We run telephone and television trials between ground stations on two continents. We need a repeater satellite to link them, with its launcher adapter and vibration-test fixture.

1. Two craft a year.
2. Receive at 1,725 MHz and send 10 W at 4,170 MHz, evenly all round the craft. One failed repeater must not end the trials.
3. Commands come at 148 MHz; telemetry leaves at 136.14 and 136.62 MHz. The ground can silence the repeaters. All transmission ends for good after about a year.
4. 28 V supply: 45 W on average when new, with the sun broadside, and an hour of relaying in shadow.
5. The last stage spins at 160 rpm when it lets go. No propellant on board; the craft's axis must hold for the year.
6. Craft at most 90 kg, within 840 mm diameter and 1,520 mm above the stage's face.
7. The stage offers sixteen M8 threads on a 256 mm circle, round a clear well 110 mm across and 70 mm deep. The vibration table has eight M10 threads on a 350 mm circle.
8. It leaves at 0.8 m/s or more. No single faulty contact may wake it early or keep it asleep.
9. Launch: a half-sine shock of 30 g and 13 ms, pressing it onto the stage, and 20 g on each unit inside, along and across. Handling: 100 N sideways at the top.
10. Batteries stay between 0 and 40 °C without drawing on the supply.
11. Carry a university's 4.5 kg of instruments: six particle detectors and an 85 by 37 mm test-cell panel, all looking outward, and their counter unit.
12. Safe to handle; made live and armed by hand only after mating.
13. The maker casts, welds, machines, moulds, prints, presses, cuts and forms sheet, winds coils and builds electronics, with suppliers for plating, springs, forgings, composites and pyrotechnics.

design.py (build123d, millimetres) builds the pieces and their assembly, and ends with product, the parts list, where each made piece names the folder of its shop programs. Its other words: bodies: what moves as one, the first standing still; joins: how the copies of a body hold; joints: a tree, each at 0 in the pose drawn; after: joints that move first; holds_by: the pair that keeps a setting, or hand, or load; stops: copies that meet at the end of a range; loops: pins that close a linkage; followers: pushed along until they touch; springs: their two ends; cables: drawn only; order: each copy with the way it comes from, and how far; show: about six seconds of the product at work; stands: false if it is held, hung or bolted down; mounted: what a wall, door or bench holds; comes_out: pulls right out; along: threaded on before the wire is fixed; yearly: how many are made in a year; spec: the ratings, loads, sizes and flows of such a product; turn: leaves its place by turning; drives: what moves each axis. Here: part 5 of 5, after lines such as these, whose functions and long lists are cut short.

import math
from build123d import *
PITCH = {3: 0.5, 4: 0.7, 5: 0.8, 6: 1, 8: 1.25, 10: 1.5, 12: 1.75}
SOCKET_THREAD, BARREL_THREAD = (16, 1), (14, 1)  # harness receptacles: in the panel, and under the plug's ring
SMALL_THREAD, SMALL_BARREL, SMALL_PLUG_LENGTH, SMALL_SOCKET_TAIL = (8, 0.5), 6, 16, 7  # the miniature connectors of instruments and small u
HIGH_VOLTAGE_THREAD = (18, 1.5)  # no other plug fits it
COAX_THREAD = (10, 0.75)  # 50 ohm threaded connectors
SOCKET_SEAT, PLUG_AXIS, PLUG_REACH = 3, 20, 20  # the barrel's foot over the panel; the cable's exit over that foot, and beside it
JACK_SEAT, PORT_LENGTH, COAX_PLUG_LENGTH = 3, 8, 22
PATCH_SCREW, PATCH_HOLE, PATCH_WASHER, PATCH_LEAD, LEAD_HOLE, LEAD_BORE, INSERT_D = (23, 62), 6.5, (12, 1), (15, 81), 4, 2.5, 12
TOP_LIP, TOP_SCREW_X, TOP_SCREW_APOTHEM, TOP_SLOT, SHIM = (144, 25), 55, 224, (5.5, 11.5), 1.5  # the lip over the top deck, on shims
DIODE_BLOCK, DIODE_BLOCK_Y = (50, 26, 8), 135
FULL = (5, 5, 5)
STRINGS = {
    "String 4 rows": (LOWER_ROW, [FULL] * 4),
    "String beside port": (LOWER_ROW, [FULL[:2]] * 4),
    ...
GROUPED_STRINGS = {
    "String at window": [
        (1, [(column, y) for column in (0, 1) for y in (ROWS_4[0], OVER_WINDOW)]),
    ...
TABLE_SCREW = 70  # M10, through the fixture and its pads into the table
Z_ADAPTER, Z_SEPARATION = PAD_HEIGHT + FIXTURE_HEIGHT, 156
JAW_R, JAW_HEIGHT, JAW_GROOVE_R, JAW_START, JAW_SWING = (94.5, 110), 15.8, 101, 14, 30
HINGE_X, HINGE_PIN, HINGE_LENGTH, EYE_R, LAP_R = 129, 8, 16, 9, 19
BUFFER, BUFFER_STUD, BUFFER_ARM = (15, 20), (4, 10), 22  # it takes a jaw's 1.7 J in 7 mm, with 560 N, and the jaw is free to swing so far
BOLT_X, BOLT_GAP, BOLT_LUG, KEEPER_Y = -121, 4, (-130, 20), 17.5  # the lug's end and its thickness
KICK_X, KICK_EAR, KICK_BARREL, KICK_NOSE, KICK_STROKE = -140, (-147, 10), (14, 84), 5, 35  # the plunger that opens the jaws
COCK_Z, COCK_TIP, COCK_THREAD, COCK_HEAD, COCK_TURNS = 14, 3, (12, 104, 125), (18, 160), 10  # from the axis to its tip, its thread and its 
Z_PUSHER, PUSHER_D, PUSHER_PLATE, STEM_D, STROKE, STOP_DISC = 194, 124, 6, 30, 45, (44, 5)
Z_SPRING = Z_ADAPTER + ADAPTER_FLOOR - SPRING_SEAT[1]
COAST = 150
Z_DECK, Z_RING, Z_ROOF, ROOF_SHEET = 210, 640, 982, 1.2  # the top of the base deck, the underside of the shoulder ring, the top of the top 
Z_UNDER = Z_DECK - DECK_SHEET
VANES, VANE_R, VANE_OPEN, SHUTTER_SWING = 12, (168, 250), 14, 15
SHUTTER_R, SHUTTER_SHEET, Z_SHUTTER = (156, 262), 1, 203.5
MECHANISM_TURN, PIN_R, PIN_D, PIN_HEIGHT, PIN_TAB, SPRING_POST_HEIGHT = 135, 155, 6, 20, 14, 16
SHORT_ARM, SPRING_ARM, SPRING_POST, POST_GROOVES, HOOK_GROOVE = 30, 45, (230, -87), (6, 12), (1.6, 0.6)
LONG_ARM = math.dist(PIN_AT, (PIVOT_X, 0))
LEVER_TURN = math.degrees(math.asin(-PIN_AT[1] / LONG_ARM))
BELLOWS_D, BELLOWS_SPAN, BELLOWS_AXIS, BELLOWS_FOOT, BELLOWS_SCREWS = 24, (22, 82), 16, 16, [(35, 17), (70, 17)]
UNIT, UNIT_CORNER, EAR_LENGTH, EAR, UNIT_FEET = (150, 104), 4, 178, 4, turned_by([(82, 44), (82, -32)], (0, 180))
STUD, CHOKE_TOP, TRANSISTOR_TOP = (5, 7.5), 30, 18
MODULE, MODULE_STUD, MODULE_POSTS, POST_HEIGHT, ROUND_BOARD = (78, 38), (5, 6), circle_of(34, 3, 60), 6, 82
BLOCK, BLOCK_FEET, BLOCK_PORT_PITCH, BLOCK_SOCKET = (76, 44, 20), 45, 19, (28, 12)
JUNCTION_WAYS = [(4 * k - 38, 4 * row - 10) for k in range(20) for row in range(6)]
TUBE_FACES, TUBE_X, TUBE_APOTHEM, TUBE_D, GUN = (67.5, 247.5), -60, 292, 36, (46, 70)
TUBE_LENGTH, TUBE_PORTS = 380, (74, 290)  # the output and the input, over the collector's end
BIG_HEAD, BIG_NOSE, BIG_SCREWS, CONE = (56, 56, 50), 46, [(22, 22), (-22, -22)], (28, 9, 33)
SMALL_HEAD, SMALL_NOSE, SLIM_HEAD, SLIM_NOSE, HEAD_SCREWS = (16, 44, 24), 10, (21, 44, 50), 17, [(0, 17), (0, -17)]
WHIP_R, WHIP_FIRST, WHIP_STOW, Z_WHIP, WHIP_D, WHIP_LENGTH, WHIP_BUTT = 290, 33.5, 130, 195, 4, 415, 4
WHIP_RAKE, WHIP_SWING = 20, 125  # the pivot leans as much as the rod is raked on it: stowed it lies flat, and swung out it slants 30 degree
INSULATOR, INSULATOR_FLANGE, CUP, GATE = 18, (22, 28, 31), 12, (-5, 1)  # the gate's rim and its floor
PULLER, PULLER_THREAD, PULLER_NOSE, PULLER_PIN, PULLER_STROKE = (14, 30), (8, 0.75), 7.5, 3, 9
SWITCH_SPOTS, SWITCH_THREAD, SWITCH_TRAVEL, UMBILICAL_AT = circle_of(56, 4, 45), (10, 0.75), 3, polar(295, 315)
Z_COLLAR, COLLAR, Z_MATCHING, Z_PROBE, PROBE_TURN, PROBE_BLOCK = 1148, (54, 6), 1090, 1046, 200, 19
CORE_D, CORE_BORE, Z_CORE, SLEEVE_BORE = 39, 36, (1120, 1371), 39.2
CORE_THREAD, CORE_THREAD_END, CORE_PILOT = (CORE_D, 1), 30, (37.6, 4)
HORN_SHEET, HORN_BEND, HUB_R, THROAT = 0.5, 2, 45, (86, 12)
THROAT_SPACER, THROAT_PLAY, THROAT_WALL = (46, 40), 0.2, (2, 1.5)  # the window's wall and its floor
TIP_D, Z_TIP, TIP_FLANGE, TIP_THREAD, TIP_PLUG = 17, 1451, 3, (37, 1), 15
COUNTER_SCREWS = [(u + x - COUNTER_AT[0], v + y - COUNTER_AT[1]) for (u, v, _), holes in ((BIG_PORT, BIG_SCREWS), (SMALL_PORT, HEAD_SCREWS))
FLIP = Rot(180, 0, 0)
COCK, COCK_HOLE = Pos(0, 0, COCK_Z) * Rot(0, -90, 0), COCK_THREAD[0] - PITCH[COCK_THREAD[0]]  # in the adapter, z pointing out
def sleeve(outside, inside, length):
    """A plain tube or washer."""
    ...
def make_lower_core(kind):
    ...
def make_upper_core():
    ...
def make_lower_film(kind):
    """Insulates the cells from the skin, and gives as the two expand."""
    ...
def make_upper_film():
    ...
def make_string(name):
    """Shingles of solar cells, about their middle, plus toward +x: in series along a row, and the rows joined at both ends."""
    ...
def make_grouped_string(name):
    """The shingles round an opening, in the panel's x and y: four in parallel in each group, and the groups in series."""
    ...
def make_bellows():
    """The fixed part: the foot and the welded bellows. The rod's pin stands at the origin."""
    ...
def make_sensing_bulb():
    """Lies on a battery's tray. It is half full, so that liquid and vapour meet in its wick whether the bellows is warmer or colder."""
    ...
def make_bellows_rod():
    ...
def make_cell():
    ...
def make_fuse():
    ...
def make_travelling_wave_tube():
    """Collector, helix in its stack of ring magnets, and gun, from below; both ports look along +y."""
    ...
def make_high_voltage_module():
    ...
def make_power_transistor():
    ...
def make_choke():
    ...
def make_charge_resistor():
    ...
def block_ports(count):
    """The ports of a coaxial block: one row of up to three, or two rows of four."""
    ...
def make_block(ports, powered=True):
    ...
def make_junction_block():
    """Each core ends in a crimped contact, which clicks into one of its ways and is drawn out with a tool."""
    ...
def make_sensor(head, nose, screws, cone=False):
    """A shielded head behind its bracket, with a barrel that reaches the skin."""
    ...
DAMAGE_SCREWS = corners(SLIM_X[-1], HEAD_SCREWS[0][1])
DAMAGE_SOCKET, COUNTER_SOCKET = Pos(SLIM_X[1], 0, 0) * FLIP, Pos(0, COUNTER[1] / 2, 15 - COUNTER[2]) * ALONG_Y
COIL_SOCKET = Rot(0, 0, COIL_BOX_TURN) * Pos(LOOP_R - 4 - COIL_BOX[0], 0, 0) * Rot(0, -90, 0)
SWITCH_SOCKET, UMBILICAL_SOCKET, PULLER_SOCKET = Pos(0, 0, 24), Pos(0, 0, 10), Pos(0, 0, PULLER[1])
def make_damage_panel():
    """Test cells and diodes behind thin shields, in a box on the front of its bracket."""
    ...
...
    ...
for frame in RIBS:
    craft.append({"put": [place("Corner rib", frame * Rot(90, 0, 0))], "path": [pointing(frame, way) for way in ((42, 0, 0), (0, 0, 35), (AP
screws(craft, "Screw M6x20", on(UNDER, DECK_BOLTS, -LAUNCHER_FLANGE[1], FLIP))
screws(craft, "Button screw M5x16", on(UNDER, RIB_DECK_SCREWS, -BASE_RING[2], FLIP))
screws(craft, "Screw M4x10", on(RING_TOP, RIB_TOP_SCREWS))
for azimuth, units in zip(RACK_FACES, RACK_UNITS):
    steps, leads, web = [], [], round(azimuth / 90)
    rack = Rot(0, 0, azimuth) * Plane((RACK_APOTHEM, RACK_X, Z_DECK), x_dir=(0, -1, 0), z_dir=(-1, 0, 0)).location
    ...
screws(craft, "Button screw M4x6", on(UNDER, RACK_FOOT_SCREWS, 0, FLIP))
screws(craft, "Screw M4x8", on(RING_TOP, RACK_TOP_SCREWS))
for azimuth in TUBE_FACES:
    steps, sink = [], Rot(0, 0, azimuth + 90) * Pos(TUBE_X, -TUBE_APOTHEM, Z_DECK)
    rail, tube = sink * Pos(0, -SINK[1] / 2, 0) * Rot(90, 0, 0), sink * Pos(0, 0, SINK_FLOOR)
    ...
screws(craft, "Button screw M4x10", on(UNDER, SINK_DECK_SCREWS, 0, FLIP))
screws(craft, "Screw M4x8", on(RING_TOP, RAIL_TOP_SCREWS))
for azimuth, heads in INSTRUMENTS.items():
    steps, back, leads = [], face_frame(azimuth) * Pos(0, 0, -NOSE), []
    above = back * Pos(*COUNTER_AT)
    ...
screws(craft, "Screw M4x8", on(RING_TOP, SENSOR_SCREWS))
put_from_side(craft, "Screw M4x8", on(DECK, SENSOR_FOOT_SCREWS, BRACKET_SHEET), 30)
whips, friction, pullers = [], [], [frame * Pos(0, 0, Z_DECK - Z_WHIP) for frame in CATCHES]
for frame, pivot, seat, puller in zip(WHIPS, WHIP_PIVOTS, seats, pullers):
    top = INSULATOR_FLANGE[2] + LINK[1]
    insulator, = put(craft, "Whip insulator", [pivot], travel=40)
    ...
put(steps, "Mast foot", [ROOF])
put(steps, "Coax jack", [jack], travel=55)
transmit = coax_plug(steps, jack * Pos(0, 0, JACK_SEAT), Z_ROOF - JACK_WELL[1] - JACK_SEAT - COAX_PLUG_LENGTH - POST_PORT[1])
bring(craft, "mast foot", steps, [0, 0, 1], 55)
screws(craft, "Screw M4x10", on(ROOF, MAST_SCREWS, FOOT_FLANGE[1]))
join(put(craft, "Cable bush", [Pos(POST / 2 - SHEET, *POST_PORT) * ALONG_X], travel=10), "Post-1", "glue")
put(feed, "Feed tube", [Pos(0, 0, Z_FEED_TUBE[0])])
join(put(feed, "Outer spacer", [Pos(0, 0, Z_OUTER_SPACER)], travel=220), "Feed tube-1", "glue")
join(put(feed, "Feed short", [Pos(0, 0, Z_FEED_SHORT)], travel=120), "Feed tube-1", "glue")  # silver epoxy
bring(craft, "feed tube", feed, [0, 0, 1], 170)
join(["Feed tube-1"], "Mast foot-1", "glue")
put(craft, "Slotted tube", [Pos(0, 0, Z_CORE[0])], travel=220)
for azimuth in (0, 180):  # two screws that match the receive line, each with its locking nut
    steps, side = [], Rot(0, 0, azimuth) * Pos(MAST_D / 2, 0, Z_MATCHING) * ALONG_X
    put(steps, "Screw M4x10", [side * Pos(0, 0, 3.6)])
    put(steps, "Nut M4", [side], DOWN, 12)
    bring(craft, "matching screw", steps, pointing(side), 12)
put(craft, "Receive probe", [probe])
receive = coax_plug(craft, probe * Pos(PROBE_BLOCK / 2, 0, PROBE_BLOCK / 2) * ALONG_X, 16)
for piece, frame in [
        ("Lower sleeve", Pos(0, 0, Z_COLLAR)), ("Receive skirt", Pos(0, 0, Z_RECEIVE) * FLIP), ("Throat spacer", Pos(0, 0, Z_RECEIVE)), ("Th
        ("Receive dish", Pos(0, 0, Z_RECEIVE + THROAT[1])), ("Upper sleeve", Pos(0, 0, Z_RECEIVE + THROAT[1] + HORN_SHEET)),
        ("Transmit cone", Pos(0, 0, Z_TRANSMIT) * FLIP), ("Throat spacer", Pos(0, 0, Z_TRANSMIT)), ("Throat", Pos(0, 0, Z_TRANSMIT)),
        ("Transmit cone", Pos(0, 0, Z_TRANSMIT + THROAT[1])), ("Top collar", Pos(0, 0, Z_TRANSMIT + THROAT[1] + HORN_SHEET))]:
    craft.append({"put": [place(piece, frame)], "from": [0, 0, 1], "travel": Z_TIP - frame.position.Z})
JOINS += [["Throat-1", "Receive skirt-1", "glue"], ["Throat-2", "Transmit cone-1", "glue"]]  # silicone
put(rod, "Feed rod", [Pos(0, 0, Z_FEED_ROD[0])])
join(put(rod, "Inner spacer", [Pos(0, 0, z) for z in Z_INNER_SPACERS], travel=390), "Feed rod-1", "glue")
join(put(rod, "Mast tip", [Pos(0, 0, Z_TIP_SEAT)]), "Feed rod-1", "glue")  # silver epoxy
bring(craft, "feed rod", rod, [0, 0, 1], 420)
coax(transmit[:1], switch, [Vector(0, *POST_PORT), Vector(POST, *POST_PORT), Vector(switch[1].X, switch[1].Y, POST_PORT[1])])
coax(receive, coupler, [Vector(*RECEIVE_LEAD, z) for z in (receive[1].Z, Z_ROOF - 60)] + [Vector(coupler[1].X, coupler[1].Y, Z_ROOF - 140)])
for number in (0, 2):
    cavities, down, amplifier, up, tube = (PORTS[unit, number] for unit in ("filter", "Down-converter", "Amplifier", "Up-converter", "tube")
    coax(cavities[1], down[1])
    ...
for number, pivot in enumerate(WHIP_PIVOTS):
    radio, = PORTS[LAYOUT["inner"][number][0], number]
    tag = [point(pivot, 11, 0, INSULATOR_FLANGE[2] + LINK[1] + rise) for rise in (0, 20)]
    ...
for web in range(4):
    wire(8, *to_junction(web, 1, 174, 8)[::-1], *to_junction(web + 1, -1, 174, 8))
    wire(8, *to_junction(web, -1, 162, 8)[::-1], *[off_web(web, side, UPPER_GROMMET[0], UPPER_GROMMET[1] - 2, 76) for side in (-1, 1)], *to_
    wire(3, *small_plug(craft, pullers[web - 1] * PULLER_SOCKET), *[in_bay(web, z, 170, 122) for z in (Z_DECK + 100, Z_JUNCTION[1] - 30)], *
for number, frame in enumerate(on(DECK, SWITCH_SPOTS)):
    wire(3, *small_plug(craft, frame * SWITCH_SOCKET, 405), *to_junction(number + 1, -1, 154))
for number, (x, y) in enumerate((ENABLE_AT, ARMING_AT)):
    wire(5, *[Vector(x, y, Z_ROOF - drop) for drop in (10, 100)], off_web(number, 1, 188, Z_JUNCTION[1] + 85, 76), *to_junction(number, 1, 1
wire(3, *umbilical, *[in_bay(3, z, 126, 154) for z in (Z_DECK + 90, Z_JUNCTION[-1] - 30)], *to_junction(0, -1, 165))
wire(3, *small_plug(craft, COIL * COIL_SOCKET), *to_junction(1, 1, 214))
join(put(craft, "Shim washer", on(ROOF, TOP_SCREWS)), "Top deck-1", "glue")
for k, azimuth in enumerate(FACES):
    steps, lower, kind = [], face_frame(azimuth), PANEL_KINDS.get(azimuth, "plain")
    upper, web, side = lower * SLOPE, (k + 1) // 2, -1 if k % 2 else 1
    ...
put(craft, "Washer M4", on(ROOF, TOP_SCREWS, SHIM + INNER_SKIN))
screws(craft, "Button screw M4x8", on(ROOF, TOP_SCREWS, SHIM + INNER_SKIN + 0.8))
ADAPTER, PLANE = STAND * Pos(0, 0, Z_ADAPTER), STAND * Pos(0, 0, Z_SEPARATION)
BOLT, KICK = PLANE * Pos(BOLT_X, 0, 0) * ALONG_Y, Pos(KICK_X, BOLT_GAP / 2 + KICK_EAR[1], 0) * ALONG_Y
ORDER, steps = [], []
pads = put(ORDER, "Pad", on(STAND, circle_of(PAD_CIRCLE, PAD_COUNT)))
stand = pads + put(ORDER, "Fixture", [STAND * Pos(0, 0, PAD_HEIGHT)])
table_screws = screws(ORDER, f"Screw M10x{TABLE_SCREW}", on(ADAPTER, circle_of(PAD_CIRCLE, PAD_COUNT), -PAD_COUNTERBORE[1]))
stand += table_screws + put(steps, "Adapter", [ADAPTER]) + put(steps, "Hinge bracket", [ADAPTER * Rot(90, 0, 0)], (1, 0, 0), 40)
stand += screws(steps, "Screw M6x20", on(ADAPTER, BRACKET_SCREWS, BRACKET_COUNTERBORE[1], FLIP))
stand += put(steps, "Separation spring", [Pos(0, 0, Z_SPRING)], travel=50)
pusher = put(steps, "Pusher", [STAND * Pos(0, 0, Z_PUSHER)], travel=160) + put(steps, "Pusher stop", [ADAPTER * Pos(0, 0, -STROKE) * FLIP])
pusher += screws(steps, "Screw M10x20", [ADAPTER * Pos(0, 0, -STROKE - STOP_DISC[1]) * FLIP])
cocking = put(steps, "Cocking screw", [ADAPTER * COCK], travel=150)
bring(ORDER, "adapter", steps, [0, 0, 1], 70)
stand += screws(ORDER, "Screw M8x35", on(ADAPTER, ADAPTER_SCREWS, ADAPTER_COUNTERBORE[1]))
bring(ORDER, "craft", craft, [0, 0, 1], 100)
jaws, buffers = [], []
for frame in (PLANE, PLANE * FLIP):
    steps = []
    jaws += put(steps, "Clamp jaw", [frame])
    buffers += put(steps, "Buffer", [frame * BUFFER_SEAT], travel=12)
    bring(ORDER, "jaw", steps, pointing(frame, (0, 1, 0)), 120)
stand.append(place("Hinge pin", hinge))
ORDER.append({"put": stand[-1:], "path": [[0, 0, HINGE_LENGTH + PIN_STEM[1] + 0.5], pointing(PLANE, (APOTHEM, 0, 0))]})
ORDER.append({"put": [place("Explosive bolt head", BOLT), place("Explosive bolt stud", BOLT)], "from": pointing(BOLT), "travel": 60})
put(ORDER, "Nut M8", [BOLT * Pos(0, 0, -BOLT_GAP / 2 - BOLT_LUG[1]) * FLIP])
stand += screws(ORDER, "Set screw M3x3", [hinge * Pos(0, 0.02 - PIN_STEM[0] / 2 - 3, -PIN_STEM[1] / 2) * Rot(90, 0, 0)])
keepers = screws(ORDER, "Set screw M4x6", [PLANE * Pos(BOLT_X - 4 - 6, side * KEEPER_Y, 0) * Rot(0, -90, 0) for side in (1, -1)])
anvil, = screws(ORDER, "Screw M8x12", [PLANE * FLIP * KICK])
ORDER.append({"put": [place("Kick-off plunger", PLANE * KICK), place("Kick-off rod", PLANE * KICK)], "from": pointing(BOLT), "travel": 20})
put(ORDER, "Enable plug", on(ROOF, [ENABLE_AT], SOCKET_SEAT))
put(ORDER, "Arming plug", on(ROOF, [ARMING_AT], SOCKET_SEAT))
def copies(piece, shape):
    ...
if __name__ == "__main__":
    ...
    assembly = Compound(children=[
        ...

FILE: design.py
        *copies("String at port", make_grouped_string("String at port")),  # String at port
        *copies("String band 1", make_string("String band 1")),  # String band 1
        *copies("String band 2", make_string("String band 2")),  # String band 2
        *copies("String band 3", make_string("String band 3")),  # String band 3
        *copies("String band 4", make_string("String band 4")),  # String band 4
        *copies("String band 5", make_string("String band 5")),  # String band 5
        *copies("Lower core plain", make_lower_core("plain")),  # Lower core plain
        *copies("Lower core port", make_lower_core("port")),  # Lower core port
        *copies("Lower core window", make_lower_core("window")),  # Lower core window
        *copies("Upper core", make_upper_core()),  # Upper core
        *copies("Lower film plain", make_lower_film("plain")),  # Lower film plain
        *copies("Lower film port", make_lower_film("port")),  # Lower film port
        *copies("Lower film window", make_lower_film("window")),  # Lower film window
        *copies("Upper film", make_upper_film()),  # Upper film
        *copies("Throat spacer", sleeve(*THROAT_SPACER, THROAT[1])),  # Throat spacer
        *copies("Diode block", make_diode_block()),  # Diode block
        *copies("Cell", make_cell()),  # Cell
        *copies("Travelling-wave tube", make_travelling_wave_tube()),  # Travelling-wave tube
        *copies("High-voltage module", make_high_voltage_module()),  # High-voltage module
        *copies("Pass transistor", make_power_transistor()),  # Pass transistor
        *copies("Shunt transistor", make_power_transistor()),  # Shunt transistor

        *copies("Choke", make_choke()),  # Choke
        *copies("Dump resistor", make_choke()),  # Dump resistor
        *copies("Charge resistor", make_charge_resistor()),  # Charge resistor
        *copies("Pack fuse", make_fuse()),  # Pack fuse
        *copies("Down-converter", make_block(2)),  # Down-converter
        *copies("Up-converter", make_block(2)),  # Up-converter
        *copies("Antenna switch", make_block(3)),  # Antenna switch
        *copies("Input coupler", make_block(3, powered=False)),  # Input coupler
        *copies("VHF coupling network", make_block(8, powered=False)),  # VHF coupling network
        *copies("End-of-life timer", make_block(0)),  # End-of-life timer
        *copies("Firing block", make_block(0)),  # Firing block
        *copies("Junction block", make_junction_block()),  # Junction block
        *copies("Proton detector", make_sensor(BIG_HEAD, BIG_NOSE, BIG_SCREWS, cone=True)),  # Proton detector
        *copies("Horizon scanner", make_sensor(BIG_HEAD, BIG_NOSE, BIG_SCREWS)),  # Horizon scanner
        *copies("Sun sensor", make_sensor(SMALL_HEAD, SMALL_NOSE, HEAD_SCREWS)),  # Sun sensor
        *copies("Electron detector", make_sensor(SMALL_HEAD, SMALL_NOSE, HEAD_SCREWS)),  # Electron detector
        *copies("Particle telescope", make_sensor(SLIM_HEAD, SLIM_NOSE, HEAD_SCREWS)),  # Particle telescope
        *copies("Damage panel", make_damage_panel()),  # Damage panel
        *copies("Counter unit", make_counter_unit()),  # Counter unit
        *copies("Attitude coil", make_coil()),  # Attitude coil
        *copies("Bellows", make_bellows()),  # Bellows
        *copies("Bellows rod", make_bellows_rod()),  # Bellows rod
        *copies("Sensing bulb", make_sensing_bulb()),  # Sensing bulb
        *copies("Pin puller", make_pin_puller()),  # Pin puller
        *copies("Puller pin", make_puller_pin()),  # Puller pin
        *copies("Kick-off plunger", make_kick_off_plunger()),  # Kick-off plunger
        *copies("Buffer", make_buffer()),  # Buffer
        *copies("Kick-off rod", make_kick_off_rod()),  # Kick-off rod
        *copies("Separation switch", make_switch()),  # Separation switch
        *copies("Switch plunger", make_switch_plunger()),  # Switch plunger
        *copies("Panel nut M10", make_nut(12, COAX_THREAD[0], 2)),  # Panel nut M10
        *copies("Umbilical socket", make_umbilical()),  # Umbilical socket
        *copies("Panel nut M16", make_nut(19, SOCKET_THREAD[0], 2.5)),  # Panel nut M16
        *copies("Socket", make_socket()),  # Socket
        *copies("Plug", make_plug()),  # Plug
        *copies("Arming socket", make_socket()),  # Arming socket
        *copies("Enable plug", make_flight_plug()),  # Enable plug
        *copies("Arming plug", make_flight_plug()),  # Arming plug
        *copies("Small plug", make_small_plug()),  # Small plug
        *copies("Small socket", make_small_socket()),  # Small socket
        *copies("High-voltage socket", make_high_voltage_socket()),  # High-voltage socket
        *copies("High-voltage plug", make_high_voltage_plug()),  # High-voltage plug
        *copies("Coax jack", make_jack()),  # Coax jack
        *copies("Coax plug", make_coax_plug()),  # Coax plug
        *copies("Receive probe", make_probe()),  # Receive probe
        *copies("Explosive bolt head", make_bolt_head()),  # Explosive bolt head
        *copies("Explosive bolt stud", make_bolt_stud()),  # Explosive bolt stud
        *copies("Grommet", make_grommet()),  # Grommet
        *copies("O-ring", make_o_ring()),  # O-ring
        *copies("Clinch nut", make_clinch_nut(4)),  # Clinch nut
        *copies("Clinch nut M6", make_clinch_nut(6)),  # Clinch nut M6
        *copies("Blind rivet body", make_blind_rivet_body()),  # Blind rivet body
        *copies("Blind rivet mandrel", make_blind_rivet_mandrel()),  # Blind rivet mandrel
        *copies("Shim washer", sleeve(12, 4.3, SHIM)),  # Shim washer
        *copies("Large washer M4", sleeve(PATCH_WASHER[0], 4.3, PATCH_WASHER[1])),  # Large washer M4
        *copies("Disc spring", make_disc_spring()),  # Disc spring
        *copies("Tuning screw M5x20", make_set_screw(5, 20)),  # Tuning screw M5x20
        *copies("Tuning screw M5x25", make_set_screw(5, 25)),  # Tuning screw M5x25
        *copies("Rivet 4x8", make_rivet(8)),  # Rivet 4x8
        *copies("Rivet 4x3.5", make_rivet(3.5)),  # Rivet 4x3.5
        *copies("Rivet 4x4.5", make_rivet(4.5)),  # Rivet 4x4.5
        *copies("Rivet 4x5", make_rivet(5)),  # Rivet 4x5
        *copies("Rivet 4x10", make_rivet(10)),  # Rivet 4x10
        *copies("Rivet 4x11", make_rivet(11)),  # Rivet 4x11
        *copies("Rivet 4x5.5", make_rivet(5.5)),  # Rivet 4x5.5
        *copies("Rivet 4x11.5", make_rivet(11.5)),  # Rivet 4x11.5
        *copies("Rivet 4x17.5", make_rivet(17.5)),  # Rivet 4x17.5
        *copies("Rivet 4x2.7", make_rivet(2.7)),  # Rivet 4x2.7
        *copies("Screw M4x35", make_cap_screw(4, 35)),  # Screw M4x35
        *copies("Button screw M3x6", make_button_screw(3, 6)),  # Button screw M3x6
        *copies("Washer M4", sleeve(9, 4.3, 0.8)),  # Washer M4
        *copies("Button screw M4x16", make_button_screw(4, 16)),  # Button screw M4x16
        *copies("Lock nut M4", make_nut(7, 4, 3.2, collar=1.8)),  # Lock nut M4
        *copies("Button screw M4x6", make_button_screw(4, 6)),  # Button screw M4x6
        *copies("Screw M3x6", make_cap_screw(3, 6)),  # Screw M3x6
        *copies("Screw M3x8", make_cap_screw(3, 8)),  # Screw M3x8
        *copies("Nut M5", make_nut(8, 5, 4.7)),  # Nut M5
        *copies("Screw M3x50", make_cap_screw(3, 50)),  # Screw M3x50
        *copies("Screw M4x12", make_cap_screw(4, 12)),  # Screw M4x12
        *copies("Screw M4x10", make_cap_screw(4, 10)),  # Screw M4x10
        *copies("Button screw M4x10", make_button_screw(4, 10)),  # Button screw M4x10
        *copies("Screw M4x8", make_cap_screw(4, 8)),  # Screw M4x8
        *copies("Nut M4", make_nut(7, 4, 3.2)),  # Nut M4
        *copies("Button screw M4x12", make_button_screw(4, 12)),  # Button screw M4x12
        *copies("Button screw M4x8", make_button_screw(4, 8)),  # Button screw M4x8
        *copies("Button screw M4x14", make_button_screw(4, 14)),  # Button screw M4x14
        *copies("Screw M10x20", make_cap_screw(10, 20)),  # Screw M10x20
        *copies("Screw M8x35", make_cap_screw(8, 35)),  # Screw M8x35
        *copies("Button screw M5x16", make_button_screw(5, 16)),  # Button screw M5x16
        *copies("Screw M6x20", make_cap_screw(6, 20)),  # Screw M6x20
        *copies("Screw M8x12", make_cap_screw(8, 12)),  # Screw M8x12
        *copies("Screw M10x70", make_cap_screw(10, TABLE_SCREW)),  # Screw M10x70
        *copies("Set screw M3x3", make_set_screw(3, 3)),  # Set screw M3x3
        *copies("Nut M8", make_nut(13, 8, 6.8)),  # Nut M8
        *copies("Set screw M4x6", make_set_screw(4, 6)),  # Set screw M4x6
    ])


# ---------------------------------------------------------------- product
def made(folder, material, finish, **more):
    return {"folder": folder, "material": material, "finish": finish, **more}


def bought(name, material, finish, grams, *threads, **more):
    return {"bought": name, "material": material, "finish": finish, "grams": grams, **({"threads": list(threads)} if threads else {}), **more}


def thread(size, start, end, male=True):
    """A thread between two heights on the piece's axis, or between two points."""
    d, pitch = size if isinstance(size, tuple) else (size, PITCH[size])
    start, end = ([0, 0, p] if isinstance(p, (int, float)) else list(p) for p in (start, end))
    return {"male": male, "d": d, "pitch": pitch, "from": start, "to": end}


def tapped(spots, d, z0, z1):
    return [thread(d, (x, y, z0), (x, y, z1), False) for x, y in spots]


def small_thread(at):
    return thread(SMALL_THREAD, at.position, point(at, z=SMALL_BARREL))


def sensor_threads(head, holes):
    return [*tapped(holes, 3, -9, 0), small_thread(Pos(0, 0, -head[2]) * FLIP)]


def port_threads(count):
    return [thread(COAX_THREAD, (x, y, BLOCK[2]), (x, y, BLOCK[2] + PORT_LENGTH)) for x, y in block_ports(count)]


PLATE, STRONG, BENDING, TUBING, BRASS = "aluminium 6061-T6", "aluminium 7075-T6", "aluminium 5052-H32", "aluminium 6063-T6", "brass C360"
WHITE, CELLS, STAINLESS = "#ece8e6 paint", "#1b1826 plastic", "stainless steel 304"
BELLOWS_NAME, BLOCK_THREAD = "welded bellows vapour-pressure actuator on a capillary, 314 mm2, stroke 11, 29 N at 10 C and 59 N at 30 C", small_thread(Pos(*BLOCK_SOCKET, BLOCK[2]))
PULLER_NAME, KICK_NAME = "pyrotechnic pin-puller actuator, initiator 1 ohm, fires at 1.5 A, 2 s delay, pin 3, stroke 9, M8 x 0.75", "kick-off spring plunger M8, stroke 35, 20 to 80 N"
BOLT_NAME, SWITCH_NAME = "explosive bolt M8, 28 V initiator with shorting plug, captive ends", "sealed plunger limit switch, M10 x 0.75 bush, 28 V 7 A"
RIVET_NAME = "blind rivet ISO 15977 4 x 8, dome head, set in a stack of 3"
STANDARDS = {"Screw": "ISO4762", "Set screw": "ISO4026", "Button screw": "ISO7380", "Lock nut": "ISO10511", "Nut": "ISO4032", "Washer": "ISO7089"}
PIECES = {
    "Fixture": made("fixture", PLATE, "aluminium"),
    "Pad": made("pad", PLATE, "aluminium"),
    "Adapter": made("adapter", PLATE, "aluminium", threads=[thread(COCK_THREAD[0], *[point(COCK, z=z) for z in (COCK_THREAD[1] - 4, COCK_THREAD[2] - 2.5)], False)]),
    "Cocking screw": made("cocking_screw", STAINLESS, "stainless steel", threads=[thread(COCK_THREAD[0], COCK_THREAD[1], COCK_THREAD[2] - 6)]),
    "Hinge bracket": made("hinge_bracket", PLATE, "aluminium"),
    "Hinge pin": made("hinge_pin", "alloy steel 42CrMo4", "zinc steel"),
    "Clamp jaw": made("clamp_jaw", STRONG, "aluminium"),
    "Pusher": made("pusher", STRONG, "dark grey anodised"),
    "Pusher stop": made("pusher_stop", PLATE, "aluminium"),
    "Separation spring": made("separation_spring", "spring steel", "blackened steel"),
    "Launcher ring": made("launcher_ring", STRONG, "black paint"),
    "Guide pin": made("guide_pin", STRONG, "dark grey anodised"),
    "Base ring": made("base_ring", PLATE, "black paint"),
    "Base deck": made("base_deck", BENDING, "black paint"),
    "Deck doubler": made("deck_doubler", PLATE, "black anodised"),
    "Post": made("post", TUBING, "aluminium"),
    "Web": made("web", BENDING, "aluminium"),
    "Web brace": made("web_brace", BENDING, "aluminium"),
    "Shelf": made("shelf", BENDING, "aluminium"),
    "Corner rib": made("corner_rib", PLATE, "aluminium"),
    "Rack": made("rack", BENDING, "aluminium"),
    "Lifting block": made("lifting_block", PLATE, "aluminium"),
    "Cleat": made("cleat", PLATE, "aluminium"),
    "Tip cleat": made("tip_cleat", PLATE, "aluminium"),
    "Shoulder ring": made("shoulder_ring", BENDING, "aluminium"),
    "Top deck": made("top_deck", BENDING, "aluminium"),
    "Top blanket": made("top_blanket", "PET", "#c9ccd2 plastic"),
    "Base blanket": made("base_blanket", "PET", "#c9ccd2 plastic"),
    **{f"Balance weight {letter}": made(f"balance_weight_{letter.lower()}", BRASS, "brass") for letter in "ABCD"},
    **{f"{layer} skin {kind}": made(f"{layer.lower()}_skin_{kind}", BENDING, WHITE if layer == "Outer" else "aluminium") for layer in ("Outer", "Inner") for kind in ("plain", "port", "window")},
    "Panel insert": made("panel_insert", PLATE, "aluminium"),
    "Lead bush": made("lead_bush", "phenolic laminate", "#6b4226 plastic"),
    "Mast foot": made("mast_foot", PLATE, WHITE, threads=[thread(CORE_THREAD, Z_CORE[0] - Z_ROOF + CORE_PILOT[1] - 0.5, Z_COLLAR - Z_ROOF, False)]),
    "Cable bush": made("cable_bush", "phenolic laminate", "#6b4226 plastic"),
    "Slotted tube": made("slotted_tube", PLATE, "aluminium", threads=[
        thread(CORE_THREAD, CORE_PILOT[1], CORE_THREAD_END), thread(TIP_THREAD, Z_CORE[1] - Z_CORE[0] - TIP_PLUG - 2, Z_CORE[1] - Z_CORE[0], False)]),
    "Lower sleeve": made("lower_sleeve", PLATE, WHITE),
    "Upper sleeve": made("upper_sleeve", PLATE, WHITE),
    "Top collar": made("top_collar", PLATE, WHITE),
    "Throat": made("throat", "PS", "white plastic"),
    "Receive skirt": made("receive_skirt", BENDING, WHITE),
    "Receive dish": made("receive_dish", BENDING, WHITE),
    "Transmit cone": made("transmit_cone", BENDING, WHITE),
    "Mast tip": made("mast_tip", PLATE, WHITE, threads=[thread(TIP_THREAD, -TIP_PLUG, -2.5)]),
    "Feed tube": made("feed_tube", PLATE, "aluminium"),
    "Feed rod": made("feed_rod", PLATE, "silver-plated"),
    "Feed short": made("feed_short", PLATE, "aluminium"),
    "Outer spacer": made("outer_spacer", "PS", "white plastic"),
    "Inner spacer": made("inner_spacer", "PS", "white plastic"),
    "Shutter": made("shutter", BENDING, "aluminium"),
    "Shutter guide": made("shutter_guide", "acetal (POM)", "white plastic"),
    "Shutter pin": made("shutter_pin", BRASS, "brass"),
    "Spring post": made("spring_post", BRASS, "brass"),
    "Lever pivot": made("lever_pivot", "phosphor bronze", "phosphor bronze"),
    "Lever": made("lever", STAINLESS, "stainless steel"),
    "Return spring": made("return_spring", STAINLESS, "stainless steel"),
    "Case": made("case", PLATE, "gold"),
    **{lid: made(lid.lower().replace(" ", "_"), BENDING, "gold") for lid in (*LIDS, "Encoder lid")},
    **{piece: made(piece.lower().replace(" ", "_"), "FR4", "green plastic") for piece in PLACES if piece.endswith(" board")},
    "Battery tray": made("battery_tray", PLATE, "black paint"),
    "Battery cover": made("battery_cover", "phenolic laminate", "#6b4226 plastic"),
    "Battery guard": made("battery_guard", "PET", "white plastic"),
    "Cell link": made("cell_link", "copper", "copper"),
    "Can base": made("can_base", PLATE, "aluminium"),
    "Can": made("can", PLATE, "black paint"),
    "Filter block": made("filter_block", PLATE, "silver-plated"),
    "Filter lid": made("filter_lid", BENDING, "silver-plated"),
    "Port post": made("port_post", BRASS, "silver-plated"),
    "Tuning disc": made("tuning_disc", BRASS, "brass"),
    "Heat sink": made("heat_sink", PLATE, "aluminium"),
    "Tube cradle": made("tube_cradle", PLATE, "aluminium"),
    "Tube cap": made("tube_cap", PLATE, "aluminium"),
    "Tube rail": made("tube_rail", BENDING, "aluminium"),
    "Sensor bracket": made("sensor_bracket", BENDING, "aluminium"),
    "Saddle": made("saddle", "phenolic laminate", "#6b4226 plastic"),
    "Damper tube": made("damper_tube", BENDING, "aluminium"),
    "Damper plug": made("damper_plug", PLATE, "aluminium"),
    "Whip": made("whip", STRONG, "black anodised"),
    "Whip hub": made("whip_hub", STAINLESS, "stainless steel"),
    "Whip seat": made("whip_seat", PLATE, "aluminium"),
    "Whip catch": made("whip_catch", "phenolic laminate", "#6b4226 plastic", threads=[thread(PULLER_THREAD, Z_UNDER - Z_WHIP - PULLER_NOSE, Z_UNDER - Z_WHIP, False)]),
    "Whip insulator": made("whip_insulator", "phenolic laminate", "#6b4226 plastic"),
    "Whip tag": made("whip_tag", "copper", "copper"),

    # The tubes, high-voltage modules, converters, couplers and instruments are built to order by other firms; their insides are undrawn
    **{name: bought(f"string of {sum(n for row in rows for n in row if n > 0)} shingled silicon solar cells 10 x 20 under 1.5 silica covers, 60 mA a row, with bypass diode", "glass", CELLS,
                    round(0.83 * sum(n for row in rows for n in row if n > 0))) for name, (_, rows) in STRINGS.items()},
    **{name: bought(f"string of {4 * series} shingled silicon solar cells 10 x 20 under 1.5 silica covers, {series} in series by 4 in parallel, 240 mA, with bypass diode", "glass", CELLS,
                    round(0.83 * 4 * series)) for name, groups in GROUPED_STRINGS.items() for series in [FULL[0] * len(groups)]},
    **{f"Lower core {kind}": bought(f"aluminium honeycomb core 6 mm with film adhesive, cut to size ({kind})", "aluminium", "aluminium", 55) for kind in ("plain", "port", "window")},
    "Upper core": bought("aluminium honeycomb core 6 mm with film adhesive, cut to size (taper)", "aluminium", "aluminium", 46),
    **{f"Lower film {kind}": bought(f"white glass-cloth insulating film with silicone adhesive 0.3, cut to size ({kind})", "fabric", WHITE, 38) for kind in ("plain", "port", "window")},
    "Upper film": bought("white glass-cloth insulating film with silicone adhesive 0.3, cut to size (taper)", "fabric", WHITE, 32),
    "Throat spacer": bought("fused silica ring 46 x 40 x 12, ends ground", "glass", "clear", 11),
    "Diode block": bought("four potted blocking diodes 100 V 1 A, with return terminal and keyed receptacle", "epoxy", "black plastic", 18, thread(BARREL_THREAD, DIODE_BLOCK[2], DIODE_BLOCK[2] + 9)),
    "Cell": bought("sealed nickel-cadmium cell, size D, 1.2 V 3 Ah, sleeved, two solder posts", "nickel silver", "nickel", 150),
    "Travelling-wave tube": bought("travelling-wave tube 4.17 GHz 10 W, periodic permanent magnets", STAINLESS, "stainless steel", 1800,
                                   *[thread(COAX_THREAD, (0, TUBE_D / 2 + 4, z), (0, TUBE_D / 2 + 4 + PORT_LENGTH, z)) for z in TUBE_PORTS]),
    "High-voltage module": bought("potted transformer and rectifier for a travelling-wave tube, with heater delay, 22.5 V in, 55 W", "epoxy", "dark grey plastic", 950,
                                  thread(MODULE_STUD[0], -MODULE_STUD[1], 0), *tapped(MODULE_POSTS, 3, MODULE[1], MODULE[1] + POST_HEIGHT)),
    "Pass transistor": bought("power MOSFET, P channel, 20 milliohm, isolated stud M5, 55 V 20 A", "copper", "nickel", 14, thread(STUD[0], -STUD[1], 0)),
    "Shunt transistor": bought("power transistor NPN, isolated stud M5, 60 V 5 A", "copper", "nickel", 14, thread(STUD[0], -STUD[1], 0)),
    "Choke": bought("potted filter choke 1 mH 4 A, stud M5", "mild steel", "dark grey paint", 95, thread(STUD[0], -STUD[1], 0)),
    "Dump resistor": bought("wire-wound resistor 36 ohm 60 W, isolated stud M5", "aluminium", "gold", 45, thread(STUD[0], -STUD[1], 0)),
    "Charge resistor": bought("wire-wound resistor 15 ohm 10 W, isolated stud M5", "aluminium", "gold", 6, thread(STUD[0], -STUD[1], 0)),
    "Pack fuse": bought("subminiature box fuse 5 A 125 V, 8.5 x 4 x 8", "epoxy", "black plastic", 0.4),
    "Down-converter": bought("crystal-controlled down-converter with preamplifier, 1,725 to 70 MHz, 22.5 V 40 mA", "aluminium", "blue paint", 170, *port_threads(2), BLOCK_THREAD),

    "Up-converter": bought("crystal-controlled varactor up-converter, 210 to 4,170 MHz, 5 mW, 22.5 V 100 mA", "aluminium", "blue paint", 170, *port_threads(2), BLOCK_THREAD),
    "Antenna switch": bought("latching coaxial switch, 1 to 2, 4 GHz, 28 V coil", "aluminium", "blue paint", 190, *port_threads(3), BLOCK_THREAD),
    "Input coupler": bought("coaxial hybrid coupler 3 dB, 1.7 GHz", "aluminium", "blue paint", 170, *port_threads(3)),
    "VHF coupling network": bought("diplexer and four-way hybrid, for two transmitters at 136.14 and 136.62 MHz and two receivers at 148 MHz", "aluminium", "blue paint", 220, *port_threads(8)),
    "End-of-life timer": bought("electrolytic one-year timer with four contacts, two series pairs in parallel, 28 V 7 A", "aluminium", "dark grey paint", 180, BLOCK_THREAD),
    "Firing block": bought("four potted fusible resistors, 12 ohm, which open within 1 s at 1.7 A", "epoxy", "black plastic", 60, BLOCK_THREAD),
    "Junction block": bought(f"terminal junction module for removable crimp contacts, {len(JUNCTION_WAYS)} ways, 28 V 7 A", "epoxy", "black plastic", 70),
    "Proton detector": bought("omnidirectional scintillation counter, tungsten shield", "aluminium", WHITE, 950, *sensor_threads(BIG_HEAD, BIG_SCREWS)),
    "Horizon scanner": bought("infrared horizon scanner", "aluminium", WHITE, 800, *sensor_threads(BIG_HEAD, BIG_SCREWS)),
    "Sun sensor": bought("sun-angle sensor", "aluminium", "grey paint", 60, *sensor_threads(SMALL_HEAD, HEAD_SCREWS)),
    "Electron detector": bought("solid-state electron detector, tungsten shield", "aluminium", "grey paint", 200, *sensor_threads(SMALL_HEAD, HEAD_SCREWS)),
    "Particle telescope": bought("directional particle detector, tungsten shield", "aluminium", "grey paint", 420, *sensor_threads(SLIM_HEAD, HEAD_SCREWS)),
    "Damage panel": bought("radiation-damage panel of shielded test cells and diodes", "aluminium", WHITE, 450, *tapped(DAMAGE_SCREWS, 3, 0, 9), small_thread(DAMAGE_SOCKET)),
    "Counter unit": bought("potted pulse amplifiers and counters of the particle experiment, 28 V 2 W", "aluminium", "gold", 1200, *tapped(COUNTER_SCREWS, 3, -9, 0), small_thread(COUNTER_SOCKET)),
    "Attitude coil": bought("enamelled copper wire 0.355, two opposed windings of 330 turns and 106 ohm, taped, with keyed receptacle", "copper", "copper", 1100, small_thread(COIL_SOCKET)),
    "Bellows": bought(BELLOWS_NAME, STAINLESS, "stainless steel", 95, *tapped(BELLOWS_SCREWS, 4, 0, EAR)),
    "Bellows rod": bought(BELLOWS_NAME, STAINLESS, "stainless steel", 22),
    "Sensing bulb": bought("wicked sensing bulb 110 x 12 x 20 for that capillary, half filled with ethyl chloride", "copper", "nickel", 48),
    "Pin puller": bought(PULLER_NAME, STAINLESS, "stainless steel", 30, thread(PULLER_THREAD, -PULLER_NOSE, 0), small_thread(PULLER_SOCKET)),
    "Puller pin": bought(PULLER_NAME, STAINLESS, "stainless steel", 2),
    "Kick-off plunger": bought(KICK_NAME, STAINLESS, "stainless steel", 55, thread(8, -KICK_EAR[1], 0)),
    "Buffer": bought("rubber buffer 15 x 20, 70 Shore A, with steel stud M4 x 10", "rubber", "black rubber", 6, thread(BUFFER_STUD[0], -BUFFER_STUD[1], 0)),
    "Kick-off rod": bought(KICK_NAME, STAINLESS, "stainless steel", 8),
    "Separation switch": bought(SWITCH_NAME, STAINLESS, "stainless steel", 30, thread(SWITCH_THREAD, -9, 0), small_thread(SWITCH_SOCKET)),
    "Switch plunger": bought(SWITCH_NAME, STAINLESS, "stainless steel", 3),
    "Panel nut M10": bought("panel nut M10 x 0.75", "brass", "nickel", 0.9, thread(COAX_THREAD, 0, 2, False)),
    "Umbilical socket": bought("round umbilical receptacle, 8 ways, 7 A, M16 x 1", "aluminium", "nickel", 12, thread(SOCKET_THREAD, -11.5, 0), small_thread(UMBILICAL_SOCKET)),
    "Panel nut M16": bought("panel nut M16 x 1", "brass", "nickel", 3, thread(SOCKET_THREAD, 0, 2.5, False)),
    "Socket": bought("round keyed hermetic jam-nut receptacle with flange seal, 12 ways, 7 A, M16 x 1", "aluminium", "nickel", 12, thread(SOCKET_THREAD, -7, 0), thread(BARREL_THREAD, SOCKET_SEAT, SOCKET_SEAT + 9)),
    "Plug": bought("round keyed elbow plug, 12 ways, 7 A", "aluminium", "#55603c paint", 16, thread(BARREL_THREAD, 1, 9, False)),
    "Arming socket": bought("round jam-nut receptacle in a key of its own, 12 ways, 7 A, M16 x 1, whose springs short the initiators until its plug is in", "aluminium", "nickel", 14,
                            thread(SOCKET_THREAD, -7, 0), thread(BARREL_THREAD, SOCKET_SEAT, SOCKET_SEAT + 9)),
    "Enable plug": bought("round keyed link plug, 12 ways, 7 A, four links: three batteries and the array", "aluminium", "green paint", 10, thread(BARREL_THREAD, 1, 9, False)),
    "Arming plug": bought("round link plug in the arming socket's key, 12 ways, 7 A, four links: one for each initiator", "aluminium", "red paint", 10, thread(BARREL_THREAD, 1, 9, False)),
    "Small plug": bought("round keyed miniature plug, 8 ways, 3 A, M8 x 0.5", "aluminium", "#55603c paint", 3, thread(SMALL_THREAD, 0.5, SMALL_BARREL, False)),
    "Small socket": bought("round keyed miniature jam-nut receptacle, 8 ways, 3 A, M10 x 0.75", "aluminium", "nickel", 3, thread(COAX_THREAD, -SMALL_SOCKET_TAIL, 0), small_thread(Pos(0, 0, JACK_SEAT))),
    "High-voltage socket": bought("hermetic high-voltage jam-nut receptacle with flange seal, 4 ways, 5 kV at any pressure, M16 x 1", STAINLESS, "nickel", 24,
                                  thread(SOCKET_THREAD, -7, 0), thread(HIGH_VOLTAGE_THREAD, SOCKET_SEAT, SOCKET_SEAT + 9)),
    "High-voltage plug": bought("potted high-voltage elbow plug with silicone nose, 4 ways, 5 kV at any pressure", "aluminium", "red paint", 26, thread(HIGH_VOLTAGE_THREAD, 1, 9, False)),
    "Coax jack": bought("threaded coaxial bulkhead jack, 50 ohm", "brass", "brass", 10, thread(COAX_THREAD, -5, 0), thread(COAX_THREAD, JACK_SEAT, JACK_SEAT + PORT_LENGTH)),
    "Coax plug": bought("threaded coaxial plug, 50 ohm", "brass", "nickel", 10, thread(COAX_THREAD, 1, PORT_LENGTH, False)),
    "Receive probe": bought("coaxial elbow probe with sprung tip, 50 ohm", "aluminium", WHITE, 24, thread(COAX_THREAD, -5, 0),
                            thread(COAX_THREAD, (PROBE_BLOCK / 2, 0, PROBE_BLOCK / 2), (PROBE_BLOCK / 2 + PORT_LENGTH, 0, PROBE_BLOCK / 2))),
    "Explosive bolt head": bought(BOLT_NAME, STAINLESS, "stainless steel", 20),
    "Explosive bolt stud": bought(BOLT_NAME, STAINLESS, "stainless steel", 11, thread(8, -BOLT_GAP / 2 - BOLT_LUG[1] - 10, -BOLT_LUG[1] + 4)),
    "Grommet": bought("low-outgassing silicone push-in grommet, hole 20, bore 16, flange 24", "silicone", "black rubber", 1.1),
    "O-ring": {"bought": "ORING 92x2", "material": "rubber FKM"},
    "Clinch nut": {"bought": "CLINCH M4"},
    "Clinch nut M6": {"bought": "CLINCH M6"},
    "Blind rivet body": bought(RIVET_NAME, "aluminium AlMg3.5", "aluminium", 0.33, set=True),
    "Blind rivet mandrel": bought(RIVET_NAME, "mild steel", "zinc steel", 0.37),
    "Shim washer": bought("laminated peel shim washer 12 x 4.3 x 3, in leaves of 0.05, peeled to fit", "aluminium", "aluminium", 0.4),
    "Large washer M4": bought("large washer ISO 7093 M4, 12 x 4.3 x 1", STAINLESS, "stainless steel", 0.8),
    "Disc spring": bought("disc spring DIN 2093 C, 8 x 4.2 x 0.2, 39 N", "spring steel 51CrV4", "blackened steel", 0.06, flexible=True),
    **{f"Tuning screw M5x{length}": {"bought": f"ISO4026 M5x{length}", "material": "brass", "finish": "brass"} for length in (20, 25)},
    **{piece: {"bought": piece.upper().replace("X", "x"), "material": "aluminium", "finish": "aluminium"} for piece in PLACES if piece.startswith("Rivet 4")},
    **{piece: {"bought": f"{STANDARDS[piece.rpartition(' ')[0]]} {piece.rpartition(' ')[2]}", "material": STAINLESS, "finish": "stainless steel"}
       for piece in PLACES if piece.rpartition(" ")[0] in STANDARDS},
}
BODIES = {
    "stand": stand, "left jaw": [jaws[0], buffers[0], keepers[0], "Explosive bolt head-1", "Kick-off plunger-1"],
    "right jaw": [jaws[1], buffers[1], keepers[1], anvil, "Explosive bolt stud-1", "Nut M8-1"],
    "kick-off": ["Kick-off rod-1"], "cocking screw": cocking, "pusher": pusher,
    "shutter": shutter, "lever": lever, "bellows rod": ["Bellows rod-1"],
    **{f"whip {k}": names for k, names in enumerate(whips, 1)}, **{f"plunger {k}": [f"Switch plunger-{k}"] for k in range(1, 5)},
    **{f"puller {k}": [f"Puller pin-{k}"] for k in range(1, 5)},
}
BODIES["craft"] = [name for piece, frames in PLACES.items() for k in range(len(frames)) if not any((name := f"{piece}-{k + 1}") in body for body in BODIES.values())]
Z_AXIS, RELEASED, ARMED = [0, 0, 1], {"left jaw": -JAW_SWING, "right jaw": JAW_SWING}, {"cocking": 360 * COCK_TURNS}
FLYING = {**ARMED, **RELEASED, "separation": STROKE, "spin.slide": COAST}

product = {
    "name": "Relay communications satellite",
    "yearly": 2,
    "pieces": PIECES,
    "bodies": BODIES,
    "joins": JOINS,
    "joints": [
        *[{"name": jaw, "type": "hinge", "on": "stand", "moves": jaw, "at": over_table(point(PLANE, HINGE_X)), "axis": Z_AXIS, "range": sorted([0, swing]),
           "holds_by": ["Explosive bolt head-1", "Explosive bolt stud-1"]} for jaw, swing in RELEASED.items()],
        {"name": "kick-off", "type": "slide", "on": "left jaw", "moves": "kick-off", "at": over_table((PLANE * KICK).position), "axis": pointing(BOLT, DOWN), "range": [0, KICK_STROKE], "after": RELEASED},
        {"name": "cocking", "type": "screw", "on": "stand", "moves": "cocking screw", "at": over_table(point(ADAPTER * COCK, z=COCK_THREAD[1])), "axis": pointing(ADAPTER * COCK),
         "pitch": PITCH[COCK_THREAD[0]], "range": [0, ARMED["cocking"]], "comes_out": True},
        {"name": "separation", "type": "slide", "on": "stand", "moves": "pusher", "at": over_table((0, 0, Z_ADAPTER + 15)), "axis": Z_AXIS, "range": [0, STROKE], "after": {**ARMED, **RELEASED}},
        # The craft flies free, with no bearing, and its own momentum keeps it spinning at the launcher's 160 rpm
        {"name": "spin", "type": "turn-slide", "on": "pusher", "moves": "craft", "at": over_table((0, 0, Z_SEPARATION)), "axis": Z_AXIS, "comes_out": True, "holds_by": "load",
         "range": {"slide": [0, COAST], "turn": [-720, 720]}, "after": {**ARMED, **RELEASED, "separation": STROKE}},
        {"name": "shutter", "type": "hinge", "on": "craft", "moves": "shutter", "at": over_table((0, 0, Z_SHUTTER)), "axis": Z_AXIS, "range": [0, SHUTTER_SWING], "holds_by": "load"},
        {"name": "lever", "type": "hinge", "on": "craft", "moves": "lever", "at": over_table(LEVER.position), "axis": Z_AXIS, "range": [-round(2 * LEVER_TURN, 1), 0]},
        {"name": "bellows", "type": "slide", "on": "craft", "moves": "bellows rod", "at": over_table(point(BELLOWS, BELLOWS_SPAN[0], 0, BELLOWS_AXIS)), "axis": pointing(BELLOWS, (-1, 0, 0)), "holds_by": "load"},
        *[{"name": f"puller {k}", "type": "slide", "on": "craft", "moves": f"puller {k}", "at": over_table(frame.position), "axis": Z_AXIS, "range": [0, PULLER_STROKE]} for k, frame in enumerate(pullers, 1)],
        *[{"name": f"whip {k}", "type": "hinge", "on": "craft", "moves": f"whip {k}", "at": over_table(point(pivot, z=INSULATOR_FLANGE[1] / 2)), "axis": pointing(pivot, DOWN), "range": [0, WHIP_SWING],
           "holds_by": friction[k - 1], "after": {**FLYING, f"puller {k}": PULLER_STROKE}} for k, pivot in enumerate(WHIP_PIVOTS, 1)],
        *[{"name": f"switch {k}", "type": "slide", "on": "craft", "moves": f"plunger {k}", "at": over_table((x, y, Z_DECK)), "axis": [0, 0, -1], "range": [0, SWITCH_TRAVEL]} for k, (x, y) in enumerate(SWITCH_SPOTS, 1)],
    ],
    # No axis has a motor. The bellows' 40 N at 18 C and 59 N at 30 C reach the shutter through the lever; warmth works it, and no controller
    "drives": [
        {"joint": "shutter", "by": ["Bellows-1", "Bellows rod-1"], "rated": 1.6, "peak": 2.4, "speed": 0.05},
        *[{"joint": f"puller {k}", "by": [f"Pin puller-{k}", f"Puller pin-{k}"], "rated": 50, "peak": 100, "speed": 900} for k in range(1, 5)],
    ],

    "stops": [
        *[{"joint": name, "at": swing, "between": [buffer, "Hinge bracket-1"]} for buffer, (name, swing) in zip(buffers, RELEASED.items())],
        {"joint": "separation", "at": 0, "between": ["Launcher ring-1", "Adapter-1"]},
        {"joint": "separation", "at": STROKE, "between": ["Pusher stop-1", "Adapter-1"]},
        *[{"joint": f"whip {k}", "at": angle, "between": [f"Whip-{k}", f"Whip insulator-{k}"]} for k in range(1, 5) for angle in (0, WHIP_SWING)],
        *[{"joint": "shutter", "at": angle, "between": ["Shutter pin-1", "Base deck-1"]} for angle in (0, SHUTTER_SWING)],
    ],
    "loops": [
        {"type": "slot", "between": ["lever", "shutter"], "at": over_table(point(LEVER, -LONG_ARM)), "axis": Z_AXIS, "along": pointing(LEVER, (1, 0, 0))},
        {"type": "slot", "between": ["lever", "bellows rod"], "at": over_table(point(LEVER, SHORT_ARM)), "axis": Z_AXIS, "along": pointing(LEVER, (1, 0, 0))},
    ],
    "followers": [
        {"joint": "kick-off", "between": ["Kick-off rod-1", anvil], "toward": 1},
        *[{"joint": f"switch {k}", "between": [f"Switch plunger-{k}", "Pusher-1"], "toward": 1} for k in range(1, 5)],
    ],
    "springs": [
        {"copy": "Separation spring-1", "from": ["stand", over_table((0, 0, Z_SPRING))], "to": ["pusher", over_table((0, 0, Z_PUSHER - PUSHER_PLATE))]},
        {"copy": "Return spring-1", "from": ["craft", over_table(SPRING_ENDS[0] + pull * PIN_D / 2)], "to": ["lever", over_table(SPRING_ENDS[1] - pull * PIN_D / 2)]},
    ],
    # Rails. Array: 8 panels of four chains, 2.1 A in the sun; plus and minus go by each panel's diode block, plug and 4 mm lead to a junction block.
    # Bus: 28 V (22.8 to 33), 4 A at most, on the 8 mm ring main that links the eight junction blocks; the limiter shunts what is over, to 1.8 A.
    # Hot parts: the limiter's two dump resistors hang in parallel on two ways of its harness plug, by a pair in the ring main and a 3 mm lead to each.
    # Its shunt transistor and each regulator's pass transistor have a twisted 3 mm lead and a small plug on their unit's lid: two ways for base or gate, and three for each other pin.
    # Batteries: three of 20 cells, each two opposite packs in series with a 5 A fuse in each, charged through the charger's resistors and drawn on through its diodes.
    # Safe: the plus of each battery and of the array goes through the enable plug; without it the craft is dead, but for the umbilical's 28 V, 3 A into the bus.
    # The four separation switches are two pairs in series, side by side, so that no one switch can turn the craft on or keep it off. They join the loads to the bus,
    # and feed the firing block, whose four fusible resistors give each pin puller 1.8 to 2.5 A and clear one that stays shorted. The pullers wait 2 s.
    # Arm: each puller's line goes through the arming plug; without it the line is open, and the socket shorts the initiator. Both plugs go in after mating.
    # Repeaters: each regulator gives 22.5 V, 2.7 A to its down-converter, amplifier, up-converter and tube supply, whose red lead feeds heater, helix and collector.
    # Stop: a relay ahead of each regulator drops out when its latching relay is reset, by command or by a bus under 22.8 V. The timer's four contacts, paired like the separation switches, open the bus for good.
    # Commands: whips, coupling network, receivers, decoders, relay box. A burst of 1 to 6 pulses is counted from reset, and sets the latching relays:
    # repeaters off, repeater 1 or 2 with its side of the antenna switch, coil off, or either winding of the coil (28 V, 0.26 A).
    # Telemetry: the instruments' 3 mm leads and the bus go to the encoder's 20 inputs, and it keys the transmitter at 136.62 MHz and the beacon at 136.14 MHz.
    # Junction blocks: a core of the ring main passes uncut the blocks that don't need it. The fullest, the encoder's, takes about 70 contacts in its 120 ways.
    "cables": CABLES,
    "order": GROUPS + ORDER,
    "show": [
        {"move": ARMED, "seconds": 0.7},
        {"move": RELEASED, "seconds": 0.4},
        {"move": {"separation": STROKE}, "seconds": 0.3},
        {"move": {"spin.slide": COAST, "spin.turn": 120}, "seconds": 1, "steady": True},
        {"move": {"spin.turn": 160, **{f"puller {k}": PULLER_STROKE for k in range(1, 5)}}, "seconds": 0.3, "steady": True},
        {"move": {"spin.turn": 320, **{f"whip {k}": WHIP_SWING for k in range(1, 5)}}, "seconds": 1.1, "steady": True},
        {"move": {"spin.turn": 720, "shutter": SHUTTER_SWING}, "seconds": 2.6, "steady": True},
    ],
    "stands": False,
    "mounted": pads + table_screws,  # the pads lie on the vibration table, and the screws go into its tapped holes
    "spec": {
        "grams": 78600 + 34000,
        "size": [737, 737, None], "volts": 28, "watts": 45,
        "loads": [
            {"on": "Mast tip-1", "newtons": 100, "way": [1, 0, 0], "at": over_table((0, 0, Z_TIP))}, *[{"in": f"Can-{k}", "bar": 1} for k in (1, 2)],
            *[{"on": "Battery tray-1", "newtons": 430, "way": way} for way in ([0, 1, 0], [0, 0, -1])]],
    },
}
